We sell small single-phase solar inverters. Each needs a cable connector that joins the installer's mains cable to the inverter's AC port, indoors or outdoors.

1. Volume is 200,000 a year. It is a mid-priced accessory: cost matters, but after safety.
2. Three poles (line, neutral, earth), rated 690 V and 40 A, used at 230 V, 50 Hz. Terminals may rise 45 K.
3. It fits our existing port:
   - three 4 mm pins, 13.5 mm long, equally spaced on a 12 mm circle;
   - between them a three-armed barrier of the same length, arms 1.8 mm thick and 7.5 mm long, the one between line and neutral grooved 1.5 mm deep across the full width of its tip;
   - a round shroud, 21.7 mm inside, 23.7 mm outside, 14 mm deep;
   - outside the shroud, beside the grooved arm, a sprung hook 6 mm wide that catches 7.7 mm above the port's floor and releases inward.
4. Cables have a 7.5 to 13 mm sheath and three cores of 2.5 to 6 mm², with ferrules 10 to 12 mm long and collars up to 6.9 mm.
5. An electrician wires it on site with ordinary hand tools, and can rewire it.
6. It holds the cable against a 100 N pull.
7. IP68 when plugged in, from −25 to +60 °C, in sun and rain.
8. From live metal to the mating face: at least 5.5 mm of clearance and 6.3 mm of creepage (400 V to earth).
9. Earth makes first and breaks last, by at least 1 mm. A wrongly turned connector must stop before a pin meets live metal.
10. It unplugs by hand, and can't be opened while plugged in.
11. At most 38 mm across, 80 mm long and 60 g, as it hangs from the port among other cables.

We have a general plastics and metal shop: presses, moulding of plastics and rubber, machining, sheet work and assembly. Platers, casters, toolmakers and hardware stockists are close by.

---

**What the brief fixes**

The port sets the pole positions, the nose and the latch. The current paths are sized for 40 A. The cable pull runs from sheath to seal, to outer shell, to the port's hook, so the contacts should never carry it. The hard problems are one gland for 7.5 to 13 mm cable, a shell that opens for wiring yet stays sealed, and screw terminals inside a 38 mm limit.

**Splitting the connector so that it can be wired**

1. **An insert and a one-piece sleeve.** The insert carries the contacts, and the sleeve slides over it from the cable side. Two half shells would give easy access, but their seam would run the whole length and through the gland. Here the joint is round and takes one O-ring.

2. **Snap tabs hold them together.** A screwed ring could be undone while plugged in, and at about 3.5 mm a side for wall, thread and play it would take the 33.6 mm rim to 40.6 mm, over the limit. Instead, two 7 mm wide tabs on the insert catch in windows in the sleeve, 0.75 mm deep. At 100 N their faces carry 100 / (2 × 7 × 0.75), about 10 MPa. A cone in the bore stops the sleeve, and a key fits it one way only.

3. **The port locks the tabs.** They must bend 0.75 mm to release. The 23.7 mm shroud passes 0.1 mm behind them, so insert and sleeve can't be parted while plugged in.

**Keeping water out at three places**

4. **Insert to sleeve.** A 23 × 1.5 mm O-ring sits 14.3 to 16.3 mm above the rim. The windows and the hook's channel end below it, so they may be wet. Squeeze is (1.5 − 1.215) / 1.5 = 19%.

5. **Insert to port.** A face gasket would depend on the hook's play. A 19 × 1.5 mm O-ring round the nose seals radially against the shroud at 20% squeeze, about 8 mm inside its edge, so play doesn't matter.

6. **Cable.** Twelve fingers on the sleeve's neck close a silicone seal as the nut's cone comes down. The cone lies at 42° to the axis. In 2.8 mm of travel it gives 2.8 × tan 42° = 2.5 mm, less about 0.2 mm as the leaning tips drop: 2.3 mm. A 20° cone would need about 7 mm of travel, and a longer neck and nut.

7. **Two seals for the range.** One seal bored for 13 mm cable would have to close 2.85 mm a side before it touched a 7.5 mm sheath, which is more than the stroke. So the main seal has a 13.2 mm bore, and a 10.6 mm reducer inside it serves cable up to 10.5 mm. The installer pulls the reducer out by its head for thicker cable.

**Getting 40 A from core to pin**

8. **Screw terminals.** Crimped contacts need a special tool and can't be reused. An M4 set screw presses the ferruled core against the far wall of a 4.5 mm bore, 10.5 mm deep.

9. **One turned contact per pole.** A stamped contact would be cheaper, but strip is too thin for the M4 thread and would need a separate clamp and a joint. The 9 mm barrel leaves 2.25 mm of thread. Four slit leaves, 0.55 mm thick, grip the pin. Their section is 7.3 mm², so 40 A gives 5.5 A/mm² over a short length; the pin carries 3.2 A/mm². The metal is silver-plated phosphor bronze, which keeps its spring when warm.

10. **Screws turned off the radius.** Backed off clear of the bore, a radial screw would reach √(13.25² + 2²) = 13.4 mm from the centre, and the sleeve's bore there is 12.7 mm in radius. Turned aside, the open screws reach 12.5 mm. Line and neutral screws are 6.4 mm apart, with a fin between them to lengthen the path.

11. **The housing takes the screw's torque.** The terminal sits in a close room, 9.15 mm wide at its base, whose walls take the torque, so little of it reaches the thin leaves. A key there meets a flat on the barrel and keeps the screw facing its opening.

12. **A retainer closes all three rooms.** It snaps in behind the contacts, and its 7.4 mm holes guide the ferrules and pass their collars.

**Touch safety and the right way round**

13. **Recessed contacts.** Line and neutral start 7.5 mm behind the face. Creepage along the entry is 1.9 + 0.8 + 5.7 = 8.4 mm. The earth socket is 1.5 mm longer, so it meets its pin first.

14. **A polarising rib.** It stands flush with the face and fits only the grooved arm of the barrier. In the other two positions the barrier stops at the face.

**Latching and letting go**

15. **A scoop over the hook.** The hook runs up a channel inside the rim and catches on the scoop's lower ledge, where a fingertip presses it in. Below the ledge the rim swells 1.1 mm outward, to carry the cable's pull.

16. **A nose that stands 4 mm out of the rim.** It exposes a groove by which the insert is drawn out once the tabs are pressed.

**Making it at 200,000 a year**

- Sleeve, nut, insert and retainer: injection moulded in flame-retardant nylon, PA6 V0. A brass nut of this shape, about 5 cm³, would weigh about 40 g and break the mass limit.
- Sleeve: side slides form the barrel, windows, scoop and thread. A plain core forms the bore, so no seam crosses the O-ring's seat. The gate must be placed so that the weld line stays out of the hook's ledge.
- Nut: an unscrewing core forms the thread while the spanner flats hold the nut.
- Insert: slides form the grooves, tabs and side holes. The split line must be free of flash at the grooves.
- Retainer: its catches lie outside the plate's outline, so the tool needs no slides.
- Seals: compression moulded in silicone, parted at an end face, clear of the sealing surfaces.
- Contacts: turned and drilled from bar, tapped, milled, slit, tumbled and silver plated.
- Bought: three M4 × 5 stainless set screws and two silicone O-rings.

**Putting it together**

1. Push the contacts into the insert, tapped holes toward the access holes.
2. Snap in the retainer.
3. Start the screws. They come after the contacts, because a started screw stands out of the barrel and would not pass down the room.
4. Fit the greased O-rings.
5. Press the seal into the sleeve and the reducer into the seal, then start the nut.
6. Click the sleeve over the insert.

On site, the installer presses the tabs and draws the insert out. The cable goes through nut, seal and sleeve, is stripped 40 mm and wired. Then the sleeve is closed and the nut tightened.

**Check against the brief**

- *Volume:* suited to moulding and bar turning. **Cost:** not costed. The turned contacts are likely the dearest pieces.
- *690 V, 40 A, 45 K rise:* to be tested. At an estimated 0.5 mΩ a pole, loss is 2 × 0.0005 × 40² = 1.6 W.
- *Port:* met. The nose is 21.4 mm in a 21.7 mm shroud. Pushed home, the pins overlap the line and neutral sockets by 6 mm, and the hook clears its ledge by 0.2 mm.
- *Cables and ferrules:* met on size. Some heavy rubber-sheathed 3 × 6 mm² cables exceed 13 mm and won't enter.
- *Wiring with hand tools:* met, with a 2 mm hex key and a 29 mm spanner. Strip length matters: at 40 mm the sheath ends 9 mm deep in the 11.5 mm seal, and a longer strip loses grip.
- *100 N pull:* missed on the thinnest cable, and otherwise to be tested, also moist and at 60 °C. I estimate 65 to 175 N at 7.5 mm and 125 to 270 N at 10.5 mm. Before release the thinnest cables need a clamp on the sheath besides the seal, as a closer reducer would at best grip them with the 10.5 mm cable's pressure, and 125 × 7.5 / 10.5 is only 89 N. The clamp's shape has to be worked out; it adds a piece, must keep the connector within 80 mm, and is to be pulled on a 7.5 mm cable. The ledge under the hook carries the pull too. It is a bridge 6.4 mm long, about 2.2 × 3.2 mm in section at its ends and highest in the middle, where a flat hook bears: (100 × 6.4 / 8) / 3.8 = 21 MPa. Moist nylon yields at about 45 MPa, and lower when warm. The plain round rim would be half as thick there and reach 42 MPa, hence the swelling.
- *IP68, temperature, weather:* to be tested. Unplugged, the pin entries are open and the connector is not sealed.
- *Clearance and creepage:* met, 7.5 and 8.4 mm.
- *Earth lead:* met, 1.5 mm, or 1.25 mm with the contacts' play against it. **Wrong position:** met, stopped at the face.
- *Unplugging by hand:* layout met, hook force to be tested. **Closed while plugged in:** missed. Insert and sleeve stay shut, but the gland nut can still be undone, and a pull would then reach the live terminals. Before release the nut needs a lock that the port keeps shut, tried on a plugged-in connector; its room within 38 mm has to be worked out, and it adds a piece.
- *Size and mass:* met, 34.7 mm across at the hook's ledge, 70.7 mm long with the nut just touching the fingers, 48 g. The sheath clamp and the nut's lock come on top, and must stay within the 9.3 mm and 12 g that are left. The model lacks the clamp and the lock.

design.py (build123d, millimetres) builds the pieces and their assembly, and ends with product, the parts list, where each made piece names the folder of its shop programs. Its other words: bodies: what moves as one, the first standing still; joins: how the copies of a body hold; joints: a tree, each at 0 in the pose drawn; after: joints that move first; holds_by: the pair that keeps a setting, or hand, or load; stops: copies that meet at the end of a range; followers: pushed along until they touch; order: each copy with the way it comes from, and how far; show: about six seconds of the product at work; comes_out: pulls right out; bends: pressed aside as the other moves; limbs: a latch, tab or flap that bends as part of its piece; yearly: how many are made in a year; spec: the ratings, loads, sizes and flows of such a product; tools: tool points with their payload.

FILE: design.py
"""Three-pole field-wireable AC cable socket for a solar inverter, 690 V 40 A."""
from math import cos, radians, sin, tan

from build123d import *


DRAFT, BORE_DRAFT, PLAY, SNAP_PLAY, EDGE = 0.8, 1, 0.15, 0.25, 0.3
SLOPE, BORE_SLOPE = tan(radians(DRAFT)), tan(radians(BORE_DRAFT))

# Sleeve: the barrel's outline runs through these (radius, height), from the flared rim up to the shoulder
RIM_R, RIM_H, SHOULDER_R, SHOULDER_Z = 16.8, 0.8, 15.5, 39
WAIST, CREASE, BULGE, COLLAR = (15.8, 10.5), (16.2, 16.5), (16.2, 25), (15.2, 34.5)
WINDOW_W, WINDOW_H, WINDOW_Z = 7.6, 4.2, 2.7
THUMB_Y, THUMB_Z, THUMB_R = 15.5, 13.3, 6.5
SCOOP_X, SCOOP_TOP, SCOOP_RAMP, SCOOP_R = 14, 16.3, 32, 1.2
LEDGE_Z, LEDGE_FALL = 3.5, 6  # the hook that catches on this ledge belongs to the inverter's port
LEDGE_OUT, LEDGE_R = 1.1, 10  # the rim swells outward under the ledge, which bridges the channel and carries the cable's pull
CHANNEL_W, CHANNEL_R, CHANNEL_TOP = 6.4, 15.5, 12.2  # the hook's way under the ledge
SEAM_W, SEAM_H, PIP_X, PIP_D = 0.2, 0.1, 13.8, 1.8  # a seam runs across the shoulder, through a round pip
MOUTH_R, STEP_Z, SEAT_R, SEAT_Z = 13.5, 12.4, 12.8, 13.3  # a cone leads the O-ring to its seat and stops the insert
CEILING_Z, CEILING_TOP, WALL = 36.2, 37.5, 2  # the wiring room
STEP_R = MOUTH_R - BORE_SLOPE * STEP_Z

# Gland for cable of 7.5 to 13 mm, with seals of 60 Shore A, on an ISO metric fine thread M25 x 1.5, class 6g
THREAD_D, PITCH, ALLOWANCE, THREAD_DEPTH, CREST, THREAD_START = 25, 1.5, 0.2, 0.8, 0.25, 0.4
NECK_L, NECK_CHAMFER, NECK_BORE_R, THROAT_R, THROAT_L = 13.5, 0.5, 9.7, 7.2, 1.5
CROWN_R, FINGERS, FINGER_L, FINGER_ROOT, FINGER_GAP = 9.3, 12, 10, 0.95, 1.1
SEAL_D, SEAL_BORE, SEAL_SUNK, SEAL_PINCH, LEAD_IN = 18.8, 13.2, 1.5, 0.4, 0.5  # a socket in the neck holds the seal's foot
BEAD_R, BEAD_H = 8, 0.3  # the leaning fingers wedge the seal down onto this bead on its ledge
REDUCER_D, REDUCER_BORE, HEAD_D, HEAD_T = 13.4, 10.6, 16, 1  # an inner seal for cable to 10.5 mm, pulled out for thicker cable
NECK_TOP, SEAL_L = SHOULDER_Z + NECK_L, SEAL_SUNK + FINGER_L
SEAL_Z, TIP_R, TIP_Z = NECK_TOP - SEAL_SUNK, CROWN_R + FINGER_ROOT - SLOPE * FINGER_L, NECK_TOP + FINGER_L

# Gland nut, run on until its cone meets the fingers
NUT_D, NUT_H, NUT_FLATS, NUT_HOLE, HOLE_CHAMFER = 30.5, 21, 28.7, 14.4, 0.7
SKIRT_H, RUN_OUT, HEX_TOP, DOME_Z, DOME_D, DOME_R = 3.4, 1, 14.1, 15.5, 27, 5.3
NUT_GAP, NUT_TURN = 6.7, -16
CONE_R, CONE_ANGLE, NUT_TRAVEL = 11.5, 42, 2.8  # the fingers close by 2.3 mm before the nut seats on the neck's end
NUT_Z, NUT_THREAD_L = SHOULDER_Z + NUT_GAP, NECK_L - NUT_GAP + NUT_TRAVEL

# Socket insert, with heights from the sleeve's rim. It fits a port whose shroud, 21.7 mm in the bore and 14 mm deep, enters the sleeve
# behind the tabs; in it stand three 4 mm pins, 13.5 mm long, on a 12 mm circle, and between them a three-armed barrier as long as
# the pins, with a groove for the polarising rib
POLE_R, POLES = 6, {"line": 60, "neutral": 300, "earth": 180}
SCREW_WAYS, CATCH_WAYS = (0, 0, 90), (90, 270, 180)  # the screws face well off the radius, so that they clear the sleeve when open
NOSE_R, FACE_R, NOSE_OUT, NOSE_CHAMFER = 10.7, 9.2, 4, 1.2  # the nose stands out of the rim
PULL_Z, PULL_W, PULL_R = -2.1, 1.8, 9.7  # a groove by which the insert is drawn or levered out
POCKET_R, POCKET_BLEND, TUBE_D, RIB_W, RIB_X = 8.3, 0.8, 7.8, 1.6, 6.5  # the pocket for the barrier, and the polarising rib in it
ENTRY_D, ENTRY_CHAMFER, ENTRY_TOP, SOCKET_ROOM = 4.4, 0.4, 1.6, 6  # live metal lies 7.5 mm behind the face
DECK_Z, DECK, RING_R, ROOT_BLEND = 11.5, 1.7, 10, 0.5
TOWER_D, TOWER_TOP, TERMINAL_Z, ACCESS_D = 12.2, 30, 13, 4.8
TERMINAL_ROOM, ROOM_DRAFT = 9.15, 0.6  # a close room, so that the terminal and not the leaves takes the screw's torque
TAB_W, TAB_Y, TAB_END, BARB_R, BARB_LAND = 7, 11.95, 2.2, 14.2, 0.6
FIN_X, FIN_T = 12.2, 1.4  # a fin parts the screws of line and neutral
KEY_Z, KEY_H, KEY_W, KEY_X = 10.2, 1.8, 5.6, 13.9

# Two radial O-rings, each squeezed by a fifth: the body's by the sleeve, the nose's by the port's shroud
CORD, GROOVE_W, LAND = 1.5, 2, 1
ORING_BORE, GROOVE_Z, GROOVE_R = 23, 14.3, 11.55
NOSE_RING_BORE, NOSE_GROOVE_Z, NOSE_GROOVE_R = 19, 0.6, 9.65
RING_TOP = GROOVE_Z + GROOVE_W + LAND

# Contacts for ferruled cores of 2.5 to 6 mm2; each leaf presses the 4 mm pin with about 5 N
SOCKET_D, SOCKET_L, EARTH_LEAD, TERMINAL_D, TERMINAL_L, BREAK, ROOT_R = 5.4, 9.5, 1.5, 9, 11, 0.2, 0.4
GRIP_D, GRIP_L, PILOT_D, PILOT_DEPTH, MOUTH_CHAMFER, SLIT_W, SLIT_L = 3.85, 1, 3.6, 9.2, 0.3, 0.5, 9
RELIEF_D, RELIEF_RAMP = 4.3, 1.2
WIRE_D, WIRE_DEPTH, WIRE_CHAMFER = 4.5, 10.5, 0.5  # takes gauge B5 of IEC 60947-1; stripped 40 mm, the sheath lies 9 mm deep in the seal
TAP_DRILL, TAP_PAST, DRILL_PAST = 3.3, 1, 2.1  # tap and drill run this far past the axis
FLAT_X, FLAT_L = 3.7, 2  # a flat keys the contact with its screw behind the access hole

# Terminal screws, ISO 4026 M4 x 5, SCREW_H above the contact's shoulder and run in to SCREW_TIP from its axis
SCREW_D, SCREW_L, SCREW_PITCH, SCREW_CHAMFER, HEX_KEY, SCREW_H, SCREW_TIP = 4, 5, 0.7, 0.5, 2, 6.8, 1
SCREW_Z = TERMINAL_Z + SCREW_H

# Contact retainer, which leaves the contacts a little float; its funnels take the 6.9 mm collar of a DIN 46228-4 ferrule
PLATE_T, SPIGOT_D, FUNNEL_D, FUNNEL_CHAMFER, FLOAT = 1.2, 9.1, 7.4, 0.3, 0.1
RECESS_D, RECESS_DEPTH, PAD_D, PAD_H = 2.8, 0.6, 3.8, 0.3  # room under the plate for the stub of the insert's gate
CATCH_W, CATCH_H, CATCH_OUT, CATCH_Z, ARM_W, ARM_L, ARM_GAP = 3, 2.4, 0.7, 4, 5.4, 7.5, 1
SPIGOT_Z = TERMINAL_Z + TERMINAL_L + FLOAT
SPIGOT_L = TOWER_TOP - SPIGOT_Z

ON_FLOOR = (Align.CENTER, Align.CENTER, Align.MIN)


def polar(angle, r=1, z=0):
    return [r * cos(radians(angle)), r * sin(radians(angle)), z]


def poles(z=0, ways=SCREW_WAYS):
    """A place on each pole's axis, with its x toward the screw or the catch: line, neutral, earth."""
    return [Pos(*polar(angle, POLE_R, z)) * Rot(Z=way) for angle, way in zip(POLES.values(), ways)]


def corner(sketch, r, z):
    return sketch.vertices().sort_by_distance((r, z))[0]


def threaded_neck():
    """The neck as a solid stud from z = 0, with a right-hand thread."""
    crest_r, flank, over = (THREAD_D - ALLOWANCE) / 2, tan(radians(30)), 0.1
    root, mouth = (PITCH - CREST) / 2 - THREAD_DEPTH * flank, (PITCH - CREST) / 2 + over * flank
    with BuildPart() as groove:
        with BuildLine() as path:
            Helix(PITCH, PITCH, crest_r)
        with BuildSketch(Plane.XZ):
            Polygon((crest_r + over, -mouth), (crest_r + over, mouth),
                    (crest_r - THREAD_DEPTH, root), (crest_r - THREAD_DEPTH, -root), align=None)
        sweep(path=path.line, is_frenet=True)
    with BuildPart() as neck:
        Cylinder(crest_r, NUT_GAP, align=ON_FLOOR)
        for turn in range(-1, int(NUT_GAP / PITCH) + 1):
            add(Pos(Z=THREAD_START + turn * PITCH) * groove.part, mode=Mode.SUBTRACT)
        with Locations((0, 0, NUT_GAP)):  # the thread runs on inside the nut, where it is drawn plain at its nominal size
            Cylinder(THREAD_D / 2, NECK_L - NUT_GAP, align=ON_FLOOR)
        chamfer(neck.edges().sort_by(Axis.Z)[-1], NECK_CHAMFER)
    return neck.part


def sleeve_bore():
    """The room inside the sleeve from the rim up to the seal's ledge, with the latch channel."""
    ceiling = (SEAT_R - BORE_SLOPE * (CEILING_Z - SEAT_Z), CEILING_Z)
    neck_end = (NECK_BORE_R - BORE_SLOPE * NECK_L, SEAL_Z - 2 * THROAT_L)
    with BuildPart() as bore:
        with BuildSketch(Plane.XZ) as section:
            Polygon((0, 0), (MOUTH_R, 0), (STEP_R, STEP_Z), (SEAT_R, SEAT_Z), ceiling,
                    (NECK_BORE_R, CEILING_TOP), neck_end, (THROAT_R, SEAL_Z - THROAT_L), (THROAT_R, SEAL_Z), (0, SEAL_Z), align=None)
            fillet([corner(section, *ceiling), corner(section, *neck_end)], WALL / 2)
        revolve(axis=Axis.Z)
        with BuildSketch():
            Rectangle(RIM_R, CHANNEL_W, align=(Align.MIN, Align.CENTER))
            Circle(CHANNEL_R, mode=Mode.INTERSECT)
        extrude(amount=CHANNEL_TOP, taper=BORE_DRAFT)
    return bore.part


def seal_socket():
    """The room for the seal's foot, with the bead in its floor."""
    r = SEAL_D / 2 - SEAL_PINCH
    with BuildPart() as socket:
        with BuildSketch(Plane.XZ):
            Polygon((0, SEAL_Z), (BEAD_R - 2 * BEAD_H, SEAL_Z), (BEAD_R, SEAL_Z + BEAD_H), (BEAD_R + 2 * BEAD_H, SEAL_Z),
                    (r - BORE_SLOPE * SEAL_SUNK, SEAL_Z), (r, NECK_TOP - LEAD_IN), (CROWN_R, NECK_TOP), (0, NECK_TOP), align=None)
        revolve(axis=Axis.Z)
    return socket.part


def make_sleeve():
    with BuildPart() as sleeve:
        with BuildSketch(Plane.XZ) as outline:
            with BuildLine():
                ThreePointArc((RIM_R, RIM_H), WAIST, CREASE)
                bulge = ThreePointArc(CREASE, BULGE, COLLAR)
                TangentArc(COLLAR, (SHOULDER_R, SHOULDER_Z), tangent=bulge % 1)
                Polyline((SHOULDER_R, SHOULDER_Z), (0, SHOULDER_Z), (0, 0), (RIM_R, 0), (RIM_R, RIM_H))
            make_face()
            fillet(corner(outline, SHOULDER_R, SHOULDER_Z), EDGE)
        revolve(axis=Axis.Z)
        with Locations((0, 0, SHOULDER_Z)):
            add(threaded_neck())
            Box(2 * (SHOULDER_R - 2 * EDGE), SEAM_W, SEAM_H, align=ON_FLOOR)
        with Locations((PIP_X, 0, SHOULDER_Z)):
            Cylinder(PIP_D / 2, 2 * SEAM_H, align=ON_FLOOR)
        with Locations((RIM_R + LEDGE_OUT - LEDGE_R, 0, 0)):
            Cylinder(LEDGE_R, LEDGE_Z + EDGE, align=ON_FLOOR)  # the scoop trims it to the ledge
        add([sleeve_bore(), seal_socket()], mode=Mode.SUBTRACT)

        # the crown, slotted into fingers
        with BuildSketch(Plane.XZ):
            Polygon((CROWN_R, NECK_TOP), (CROWN_R + FINGER_ROOT, NECK_TOP), (TIP_R, TIP_Z), (CROWN_R + SLOPE * FINGER_L, TIP_Z), align=None)
        revolve(axis=Axis.Z)
        with BuildSketch(Plane.XY.offset(NECK_TOP)):
            with PolarLocations(CROWN_R, FINGERS, start_angle=180 / FINGERS):
                Rectangle(4 * FINGER_ROOT, FINGER_GAP)
        extrude(amount=FINGER_L + EDGE, taper=-DRAFT, mode=Mode.SUBTRACT)

        # windows for the insert's barbs
        with Locations((0, 0, WINDOW_Z)):
            Box(WINDOW_W, 3 * RIM_R, WINDOW_H, align=ON_FLOOR, mode=Mode.SUBTRACT)

        # thumb flats, which run out in the bulge and end below in a curved step
        with BuildSketch(Plane.XZ.offset(THUMB_Y), Plane.XZ.rotated((0, 0, 180)).offset(THUMB_Y)):
            with Locations((0, (THUMB_Z + SHOULDER_Z) / 2)):
                SlotOverall(SHOULDER_Z - THUMB_Z, 2 * THUMB_R, rotation=90)
        extrude(amount=WALL, mode=Mode.SUBTRACT)

        # finger scoop over the latch channel, falling away to both sides of the parting line
        for y in (-RIM_R, 0, RIM_R):
            floor, top = SCOOP_X - SLOPE * abs(y), SCOOP_TOP + SLOPE * abs(y)
            ledge, reach = LEDGE_Z - tan(radians(LEDGE_FALL)) * abs(y), floor + 2 * WALL
            with BuildSketch(Plane.XZ.offset(y)) as scoop:
                Polygon((floor, ledge), (reach, ledge), (reach, top + 2 * WALL * tan(radians(SCOOP_RAMP))), (floor, top), align=None)
                fillet(scoop.vertices().group_by(Axis.X)[0], SCOOP_R)
        loft(ruled=True, mode=Mode.SUBTRACT)
    return sleeve.part


def nut_bore():
    """The room inside the nut: thread, seat, the cone that touches the finger tips, and the cable hole up to its chamfer."""
    thread_r, hole_r = THREAD_D / 2, NUT_HOLE / 2
    cone = [(r, TIP_Z - NUT_Z + (TIP_R - r) / tan(radians(CONE_ANGLE))) for r in (CONE_R - PLAY, hole_r)]
    with BuildPart() as bore:
        with BuildSketch(Plane.XZ) as section:
            Polygon((0, 0), (thread_r + EDGE, 0), (thread_r, EDGE), (thread_r, NUT_THREAD_L), (CONE_R, NUT_THREAD_L), *cone,
                    (hole_r, NUT_H - HOLE_CHAMFER), (0, NUT_H - HOLE_CHAMFER), align=None)
            fillet(corner(section, *cone[0]), WALL)
        revolve(axis=Axis.Z)
    return bore.part


def make_gland_nut():
    r, hole_r, flat, flat_z = NUT_D / 2, NUT_HOLE / 2, NUT_FLATS / 2, SKIRT_H + RUN_OUT
    with BuildPart() as nut:
        with BuildSketch(Plane.XZ) as outline:
            Polygon((0, 0), (r, 0), (r - SLOPE * HEX_TOP, HEX_TOP), (DOME_D / 2, DOME_Z), (DOME_D / 2 - EDGE, NUT_H),
                    (hole_r + HOLE_CHAMFER, NUT_H), (hole_r, NUT_H - HOLE_CHAMFER), (0, NUT_H - HOLE_CHAMFER), align=None)
            fillet(corner(outline, DOME_D / 2, NUT_H), DOME_R)
            fillet(corner(outline, DOME_D / 2, DOME_Z), 2 * EDGE)
        revolve(axis=Axis.Z)
        add(nut_bore(), mode=Mode.SUBTRACT)

        # six spanner flats that run out above the skirt
        with BuildSketch(*[Plane.YZ.rotated((0, 0, angle)) for angle in range(0, 360, 60)]):
            Polygon((r + RUN_OUT, SKIRT_H - RUN_OUT), (r + RUN_OUT, NUT_H), (flat - SLOPE * (NUT_H - flat_z), NUT_H), (flat, flat_z), align=None)
        extrude(amount=r / 2, both=True, mode=Mode.SUBTRACT)
    return nut.part


def make_cable_seal():
    with BuildPart() as seal:
        with BuildSketch(Plane.XZ) as section:
            with Locations((SEAL_BORE / 2, 0)):
                Rectangle((SEAL_D - SEAL_BORE) / 2, SEAL_L, align=Align.MIN)
            chamfer(corner(section, SEAL_D / 2, 0), LEAD_IN)
        revolve(axis=Axis.Z)
    return seal.part


def make_reducer_seal():
    """A tube whose flat head lies on the cable seal: the cable can't push it through, and it is pulled out by the head."""
    r, bore, head, top = REDUCER_D / 2, REDUCER_BORE / 2, HEAD_D / 2, SEAL_L + HEAD_T
    with BuildPart() as reducer:
        with BuildSketch(Plane.XZ) as section:
            Polygon((bore, 0), (r, 0), (r, SEAL_L), (head, SEAL_L), (head, top), (bore, top), align=None)
            chamfer([corner(section, r, 0), corner(section, bore, top)], LEAD_IN)
        revolve(axis=Axis.Z)
    return reducer.part


def insert_hull():
    """The insert's round body, solid: nose, deck, the cone that meets the sleeve's, and the ring, with the nose's two grooves."""
    deck_r, land_r, rise = STEP_R - PLAY, SEAT_R - PLAY, PLAY * (SEAT_Z - STEP_Z) / (STEP_R - SEAT_R)
    with BuildPart() as hull:
        with BuildSketch(Plane.XZ):
            Polygon((0, -NOSE_OUT), (FACE_R, -NOSE_OUT), (NOSE_R, NOSE_CHAMFER - NOSE_OUT), (NOSE_R, DECK_Z), (deck_r, DECK_Z),
                    (deck_r, STEP_Z + rise), (land_r, SEAT_Z + rise), (land_r - BORE_SLOPE * (RING_TOP - SEAT_Z), RING_TOP),
                    (RING_R + SLOPE * (RING_TOP - DECK_Z), RING_TOP), (RING_R, DECK_Z + DECK), (0, DECK_Z + DECK), align=None)
            for r, z, width in (PULL_R, PULL_Z, PULL_W), (NOSE_GROOVE_R, NOSE_GROOVE_Z, GROOVE_W):
                with Locations((r, z)):
                    Rectangle(WALL, width, align=Align.MIN, mode=Mode.SUBTRACT)
        revolve(axis=Axis.Z)
    return hull.part


def insert_tabs():
    """Two tabs that hang from the deck, each with a ramped barb whose square face stands in a window of the sleeve."""
    r, catch_z, top = MOUTH_R - PLAY, WINDOW_Z + SNAP_PLAY, WINDOW_Z + WINDOW_H - PLAY
    with BuildPart() as tabs:
        with BuildSketch(Plane.XZ):
            Polygon((NOSE_R, TAB_END), (r, TAB_END), (r, catch_z), (BARB_R, catch_z), (BARB_R, catch_z + BARB_LAND),
                    (r - BORE_SLOPE * top, top), (STEP_R - PLAY, DECK_Z), (NOSE_R, DECK_Z), align=None)
        revolve(axis=Axis.Z)
        Box(TAB_W, 3 * BARB_R, DECK_Z, align=ON_FLOOR, mode=Mode.INTERSECT)
        with BuildSketch(Plane.YZ):
            RectangleRounded(2 * TAB_Y, 2 * DECK_Z, ROOT_BLEND)
        extrude(amount=TAB_W, both=True, mode=Mode.SUBTRACT)
    return tabs.part


def insert_pocket():
    """What is hollow in the mating face: the pocket round the three socket tubes and the polarising rib, and the pin entries."""
    entry_l, entry_r = NOSE_OUT + ENTRY_TOP, ENTRY_D / 2
    with BuildPart() as pocket:
        for z in (-NOSE_OUT, DECK_Z):
            lean = SLOPE * (z + NOSE_OUT)
            with BuildSketch(Plane.XY.offset(z)) as outline:
                Circle(POCKET_R - lean)
                with Locations(poles()):
                    Circle(TUBE_D / 2 + lean, mode=Mode.SUBTRACT)
                with Locations((POCKET_R, 0)):
                    Rectangle(2 * (POCKET_R - RIB_X + lean), RIB_W + 2 * lean, mode=Mode.SUBTRACT)
                fillet([vertex for vertex in outline.vertices() if Vector(vertex).length > POCKET_R - EDGE], POCKET_BLEND)
        loft(ruled=True)
        with Locations(poles(-NOSE_OUT)):
            Cone(entry_r + ENTRY_CHAMFER, entry_r, ENTRY_CHAMFER, align=ON_FLOOR)
            Cone(entry_r + SLOPE * entry_l, entry_r, entry_l, align=ON_FLOOR)
    return pocket.part


def contact_cavity():
    """The stepped room for one contact, on the z axis, with a key for its flat."""
    socket_h, terminal_h = TERMINAL_Z - ENTRY_TOP, TOWER_TOP - TERMINAL_Z
    slope = tan(radians(ROOM_DRAFT))
    with BuildPart() as cavity:
        with Locations((0, 0, ENTRY_TOP)):
            Cone(SOCKET_ROOM / 2, SOCKET_ROOM / 2 + slope * socket_h, socket_h, align=ON_FLOOR)
        with Locations((0, 0, TERMINAL_Z)):
            Cone(TERMINAL_ROOM / 2, TERMINAL_ROOM / 2 + slope * terminal_h, terminal_h, align=ON_FLOOR)
        with Locations((FLAT_X + PLAY + WALL / 2, 0, TERMINAL_Z)):
            Box(WALL, TERMINAL_ROOM, FLAT_L - SNAP_PLAY, align=ON_FLOOR, mode=Mode.SUBTRACT)
    return cavity.part


def screw_opening():
    """One pole's access hole, open down to the ring."""
    with BuildPart() as opening:
        with BuildSketch(Plane.YZ):
            with Locations((0, SCREW_Z)):
                Circle(ACCESS_D / 2)
                Rectangle(ACCESS_D, SCREW_Z - RING_TOP, align=(Align.CENTER, Align.MAX))
        extrude(amount=TOWER_D)
    return opening.part


def catch_openings():
    """One pole's window for the retainer's catch, in an arm that two slots set free."""
    with BuildPart() as openings:
        with BuildSketch(Plane.YZ):
            with Locations((0, SPIGOT_Z + CATCH_Z - CATCH_H / 2)):
                Rectangle(CATCH_W + 2 * PLAY, CATCH_H + 2 * PLAY)
            with Locations((0, TOWER_TOP - ARM_L / 2)), GridLocations(ARM_W + ARM_GAP, 0, 2, 1):
                Rectangle(ARM_GAP, ARM_L)
        extrude(amount=TOWER_D)
    return openings.part


def make_socket_insert():
    tower_h = TOWER_TOP - DECK_Z - DECK
    with BuildPart() as insert:
        add([insert_hull(), insert_tabs()])

        # three terminal towers, webbed together, and the fin
        with Locations(poles(DECK_Z + DECK)):
            Cone(TOWER_D / 2, TOWER_D / 2 - SLOPE * tower_h, tower_h, align=ON_FLOOR)
        with Locations((0, 0, DECK_Z + DECK)):
            Cylinder(POLE_R / 2, tower_h, align=ON_FLOOR)
        with BuildSketch(Plane.XY.offset(DECK_Z + DECK)):
            Rectangle(FIN_X, FIN_T, align=(Align.MIN, Align.CENTER))
        extrude(amount=tower_h, taper=DRAFT)

        # the body O-ring's groove, which runs through their walls
        with BuildSketch(Plane.XY.offset(GROOVE_Z)):
            Circle(MOUTH_R)
            Circle(GROOVE_R, mode=Mode.SUBTRACT)
        extrude(amount=GROOVE_W, mode=Mode.SUBTRACT)

        # the key that runs in the sleeve's channel
        with Locations((KEY_X / 2, 0, KEY_Z)):
            Box(KEY_X, KEY_W, KEY_H, align=ON_FLOOR)

        add(insert_pocket(), mode=Mode.SUBTRACT)
        with Locations(poles()):
            add(contact_cavity(), mode=Mode.SUBTRACT)
            add(screw_opening(), mode=Mode.SUBTRACT)
        with Locations(poles(ways=CATCH_WAYS)):
            add(catch_openings(), mode=Mode.SUBTRACT)
    return insert.part


def make_contact_retainer():
    r = SPIGOT_D / 2
    with BuildPart() as retainer:
        with Locations((0, 0, SPIGOT_L)):
            Cylinder(POLE_R, PLATE_T, align=ON_FLOOR)
        with Locations(poles()):
            Cylinder(r, SPIGOT_L + PLATE_T, align=ON_FLOOR)

        # a ramped catch on each spigot
        with BuildSketch(*[Plane(place * Rot(X=90)) for place in poles(ways=CATCH_WAYS)]):
            Polygon((r - CATCH_OUT, CATCH_Z - CATCH_H), (r - EDGE, CATCH_Z - CATCH_H), (r + CATCH_OUT, CATCH_Z - EDGE),
                    (r + CATCH_OUT, CATCH_Z), (r - CATCH_OUT, CATCH_Z), align=None)
        extrude(amount=CATCH_W / 2, both=True)

        # the recess over the insert's gate, and a pad that keeps the wall above it
        with Locations((0, 0, SPIGOT_L + PLATE_T)):
            Cone(PAD_D / 2, PAD_D / 2 - SLOPE * PAD_H, PAD_H, align=ON_FLOOR)
        with Locations((0, 0, SPIGOT_L)):
            Cone(RECESS_D / 2, RECESS_D / 2 - SLOPE * RECESS_DEPTH, RECESS_DEPTH, align=ON_FLOOR, mode=Mode.SUBTRACT)

        # funnels for the cores
        with Locations(poles(SPIGOT_L + PLATE_T)):
            CounterSinkHole(FUNNEL_D / 2, FUNNEL_D / 2 + FUNNEL_CHAMFER, counter_sink_angle=90)
    return retainer.part


def contact(socket_l):
    """A screw terminal above z = 0 and a four-leaf socket below it."""
    r, barrel, grip, pilot, relief, wire = (d / 2 for d in (SOCKET_D, TERMINAL_D, GRIP_D, PILOT_D, RELIEF_D, WIRE_D))
    mouth, floor = -socket_l, TERMINAL_L - WIRE_DEPTH
    outside = [(r - BREAK, mouth), (r, mouth + BREAK), (r, 0), (barrel, 0), (barrel, TERMINAL_L - BREAK), (barrel - BREAK, TERMINAL_L)]
    wire_bore = [(wire + WIRE_CHAMFER, TERMINAL_L), (wire, TERMINAL_L - WIRE_CHAMFER), (wire, floor), (0, floor)]
    pin_bore = [(0, PILOT_DEPTH), (pilot, PILOT_DEPTH), (pilot, SLIT_L), (relief, SLIT_L),
                (relief, GRIP_L + RELIEF_RAMP), (grip, GRIP_L), (grip, MOUTH_CHAMFER), (grip + MOUTH_CHAMFER, 0)]
    with BuildPart() as body:
        with BuildSketch(Plane.XZ) as section:
            Polygon(*outside, *wire_bore, *[(x, mouth + depth) for x, depth in pin_bore], align=None)
            fillet(corner(section, r, 0), ROOT_R)
        revolve(axis=Axis.Z)
        with Locations(Pos(Z=mouth), Pos(Z=mouth) * Rot(Z=90)):
            Box(TERMINAL_D, SLIT_W, SLIT_L, align=ON_FLOOR, mode=Mode.SUBTRACT)

        # screw hole and key flat
        with Locations(Plane.YZ.offset(barrel) * Pos(0, SCREW_H)):
            Hole(SCREW_D / 2, barrel + TAP_PAST)
            Hole(TAP_DRILL / 2, barrel + DRILL_PAST)
        with Locations((FLAT_X + barrel / 2, 0, 0)):
            Box(barrel, TERMINAL_D, FLAT_L, align=ON_FLOOR, mode=Mode.SUBTRACT)
    return body.part


def make_power_contact():
    return contact(SOCKET_L)


def make_earth_contact():
    return contact(SOCKET_L + EARTH_LEAD)


def make_terminal_screw():
    with BuildPart() as screw:
        Cylinder(SCREW_D / 2, SCREW_L, align=(Align.CENTER, Align.CENTER, Align.MAX))
        chamfer(screw.edges().sort_by(Axis.Z)[0], SCREW_CHAMFER)
        with BuildSketch():
            RegularPolygon(HEX_KEY / 2, 6, major_radius=False)
        extrude(amount=-HEX_KEY, mode=Mode.SUBTRACT)
    return screw.part


def o_ring(bore):
    with BuildPart() as ring:
        Torus((bore + CORD) / 2, CORD / 2)
    return ring.part


def make_o_ring():
    return o_ring(ORING_BORE)


def make_nose_o_ring():
    return o_ring(NOSE_RING_BORE)


if __name__ == "__main__":
    power_contact, screw, rim = make_power_contact(), make_terminal_screw(), Pos(Z=NOSE_OUT)
    line, neutral, earth = poles(TERMINAL_Z)
    assembly = Compound(children=[
        rim * make_socket_insert(),  # Socket insert-1
        rim * line * power_contact,  # Power contact-1
        rim * neutral * power_contact,  # Power contact-2
        rim * earth * make_earth_contact(),  # Earth contact-1
        *[rim * place * Pos(X=SCREW_TIP + SCREW_L) * Rot(Y=90) * screw for place in poles(SCREW_Z)],  # Terminal screw
        rim * Pos(Z=SPIGOT_Z) * make_contact_retainer(),  # Contact retainer-1
        rim * Pos(Z=GROOVE_Z + GROOVE_W / 2) * make_o_ring(),  # O-ring-1
        rim * Pos(Z=NOSE_GROOVE_Z + GROOVE_W / 2) * make_nose_o_ring(),  # Nose O-ring-1
        rim * make_sleeve(),  # Sleeve-1
        rim * Pos(Z=SEAL_Z) * make_cable_seal(),  # Cable seal-1
        rim * Pos(Z=SEAL_Z) * make_reducer_seal(),  # Reducer seal-1
        rim * Pos(Z=NUT_Z) * Rot(Z=NUT_TURN) * make_gland_nut(),  # Gland nut-1
    ])

TAB_BEND, FINGER_BEND, LIFT = 6.5, 14, 34
TABS = {"front tab": -1, "rear tab": 1}
FINGER_ANGLES = {f"finger {n + 1}": n * 360 / FINGERS for n in range(FINGERS)}
NUT_TIGHT, NUT_OFF = (360 * travel / PITCH for travel in (-NUT_TRAVEL, NECK_L - NUT_GAP))
SCREW_SHUT, SCREW_OPEN, SCREW_OUT = (360 * (tip - SCREW_TIP) / SCREW_PITCH for tip in (-TAP_PAST, WIRE_D / 2, TERMINAL_D / 2))
NECK_THREAD = {"male": True, "d": THREAD_D, "pitch": PITCH, "from": [0, 0, SHOULDER_Z], "to": [0, 0, NECK_TOP]}
NUT_THREAD = {"male": False, "d": THREAD_D, "pitch": PITCH, "from": [0, 0, 0], "to": [0, 0, NUT_THREAD_L]}
NYLON = "PA6 V0"
BRONZE = "phosphor bronze"  # free-cutting, hard-drawn bar, whose leaves keep their spring when warm
UP, DOWN, PRESSED = [0, 0, 1], [0, 0, -1], dict.fromkeys(TABS, TAB_BEND)


def finger_limb(name, angle):
    """A finger of the crown, which bends inward about its root."""
    spread = 0.8 * 180 / FINGERS
    xs, ys, _ = zip(*[polar(angle + side, r) for side in (-spread, 0, spread) for r in (CROWN_R - 0.05, CROWN_R + FINGER_ROOT + 0.05)])
    return {"name": name, "of": "Sleeve-1", "box": [[min(xs), min(ys), NECK_TOP + 0.05], [max(xs), max(ys), TIP_Z + 1]],
            "at": polar(angle, CROWN_R + FINGER_ROOT / 2, NOSE_OUT + NECK_TOP), "axis": polar(angle - 90), "range": [0, FINGER_BEND]}


def tab_limb(name, side):
    """A tab of the insert, which is pressed inward through its window."""
    (y0, y1), x, root = sorted((side * (NOSE_R + TAB_Y) / 2, side * CHANNEL_R)), WINDOW_W / 2, DECK_Z - ROOT_BLEND
    return {"name": name, "of": "Socket insert-1", "box": [[-x, y0, 0], [x, y1, root]],
            "at": [0, side * (TAB_Y + STEP_R) / 2, NOSE_OUT + root], "axis": [-side, 0, 0], "range": [0, TAB_BEND]}


product = {
    "name": "Field-wireable AC connector for a solar inverter",
    "yearly": 200000,
    "pieces": {
        "Sleeve": {"folder": "sleeve", "material": NYLON, "finish": "black plastic", "threads": [NECK_THREAD]},
        "Gland nut": {"folder": "gland_nut", "material": NYLON, "finish": "black plastic", "threads": [NUT_THREAD]},
        "Cable seal": {"folder": "cable_seal", "material": "silicone", "finish": "black rubber"},
        "Reducer seal": {"folder": "reducer_seal", "material": "silicone", "finish": "black rubber"},
        "Socket insert": {"folder": "socket_insert", "material": NYLON, "finish": "#3a3a3a plastic"},
        "Contact retainer": {"folder": "contact_retainer", "material": NYLON, "finish": "#3a3a3a plastic"},
        "Power contact": {"folder": "power_contact", "material": BRONZE, "finish": "silver"},
        "Earth contact": {"folder": "earth_contact", "material": BRONZE, "finish": "silver"},
        "Terminal screw": {"bought": f"ISO4026 M{SCREW_D}x{SCREW_L}", "material": "stainless steel 304", "finish": "stainless steel"},
        "O-ring": {"bought": f"ORING {ORING_BORE}x{CORD}", "material": "silicone", "finish": "red rubber"},
        "Nose O-ring": {"bought": f"ORING {NOSE_RING_BORE}x{CORD}", "material": "silicone", "finish": "black rubber"},
    },
    "bodies": {"insert": ["Socket insert-1"], "sleeve": ["Sleeve-1", "Cable seal-1", "Reducer seal-1"], "nut": ["Gland nut-1"],
               **{f"{pole} screw": [f"Terminal screw-{n}"] for n, pole in enumerate(POLES, 1)}},
    "joins": [["Contact retainer-1", "Socket insert-1", "snap"],
              ["Cable seal-1", "Sleeve-1", "press"], ["Reducer seal-1", "Cable seal-1", "press"]],
    "limbs": [*(tab_limb(*tab) for tab in TABS.items()), *(finger_limb(*finger) for finger in FINGER_ANGLES.items())],
    "joints": [
        {"name": "open", "type": "slide", "on": "insert", "moves": "sleeve", "at": [0, 0, 0], "axis": UP, "range": [0, LIFT],
         "comes_out": True, "after": PRESSED, "holds_by": "hand"},  # only while open; shut, the tabs' barbs hold it
        {"name": "gland", "type": "screw", "on": "sleeve", "moves": "nut", "at": [0, 0, NOSE_OUT + NECK_TOP], "axis": UP, "pitch": PITCH,
         "range": [NUT_TIGHT, NUT_OFF], "comes_out": True},  # with no cable in it; a thick cable stops the nut sooner
        *[{"name": pole, "type": "screw", "on": "insert", "moves": f"{pole} screw", "at": polar(angle, POLE_R, NOSE_OUT + SCREW_Z),
           "axis": polar(way), "pitch": SCREW_PITCH, "range": [SCREW_SHUT, SCREW_OUT], "comes_out": True,
           "after": {**PRESSED, "open": LIFT}} for (pole, angle), way in zip(POLES.items(), SCREW_WAYS)],
    ],
    "stops": [{"joint": "open", "at": 0, "between": ["Sleeve-1", "Socket insert-1"]},
              {"joint": "gland", "at": NUT_TIGHT, "between": ["Gland nut-1", "Sleeve-1"]}],
    "followers": [{"joint": finger, "between": [finger, "Gland nut-1"], "toward": -1} for finger in FINGER_ANGLES],
    "bends": [["Cable seal-1", "Sleeve-1"]],  # the fingers press both seals inward, which are drawn unsqueezed
    "order": [
        {"put": ["Socket insert-1"]},
        {"put": ["Power contact-1", "Power contact-2", "Earth contact-1"], "from": UP, "travel": 35},
        {"put": ["Contact retainer-1"], "from": UP, "travel": 8},
        *[{"put": [f"Terminal screw-{n}"], "from": polar(way), "travel": 12} for n, way in enumerate(SCREW_WAYS, 1)],
        {"put": ["O-ring-1"], "from": UP, "travel": 22},
        {"put": ["Nose O-ring-1"], "from": DOWN, "travel": 8},
        {"group": "shell", "steps": [{"put": ["Sleeve-1"]}, {"put": ["Cable seal-1"], "from": UP, "travel": 14},
                                     {"put": ["Reducer seal-1"], "from": UP, "travel": 14}, {"put": ["Gland nut-1"], "from": UP, "travel": 18}]},
        {"put": ["@shell"], "from": UP, "travel": LIFT},
    ],
    "show": [
        {"move": PRESSED, "seconds": 0.4},
        {"move": {"open": LIFT}, "seconds": 1},
        {"move": dict.fromkeys(POLES, SCREW_OPEN), "seconds": 0.7},
        {"move": dict.fromkeys(POLES, 0), "seconds": 0.7},
        {"move": {"open": 0}, "seconds": 1},
        {"move": dict.fromkeys(TABS, 0), "seconds": 0.3},
        {"move": {"gland": NUT_TIGHT}, "seconds": 2.2},
    ],
    "spec": {
        "volts": 690, "amps": 40, "hz": 50, "watts_lost": 1.6, "grams": 48,
        "ka": 6,  # only behind the circuit's own breaker
        "ip": "IP68",  # only when mated, with the gland tight on its cable
        "size": [2 * RIM_R + LEDGE_OUT, 2 * RIM_R, NOSE_OUT + NUT_Z + NUT_H],
        "mates": [["Socket insert-1", "inverter AC port, three 4 mm pins"], ["Cable seal-1", "round cable 10.5 to 13 mm"],
                  ["Reducer seal-1", "round cable 7.5 to 10.5 mm"]],
        "swap": {"pull": UP, "grip": "Sleeve-1", "release": "the port's hook, pressed in the scoop", "live": False, "tools": False},
        "loads": [{"on": "Sleeve-1", "newtons": 100, "way": UP}, {"joint": "gland", "newton_metres": 3},
                  *[{"joint": pole, "newton_metres": 1} for pole in POLES]],
    },
}
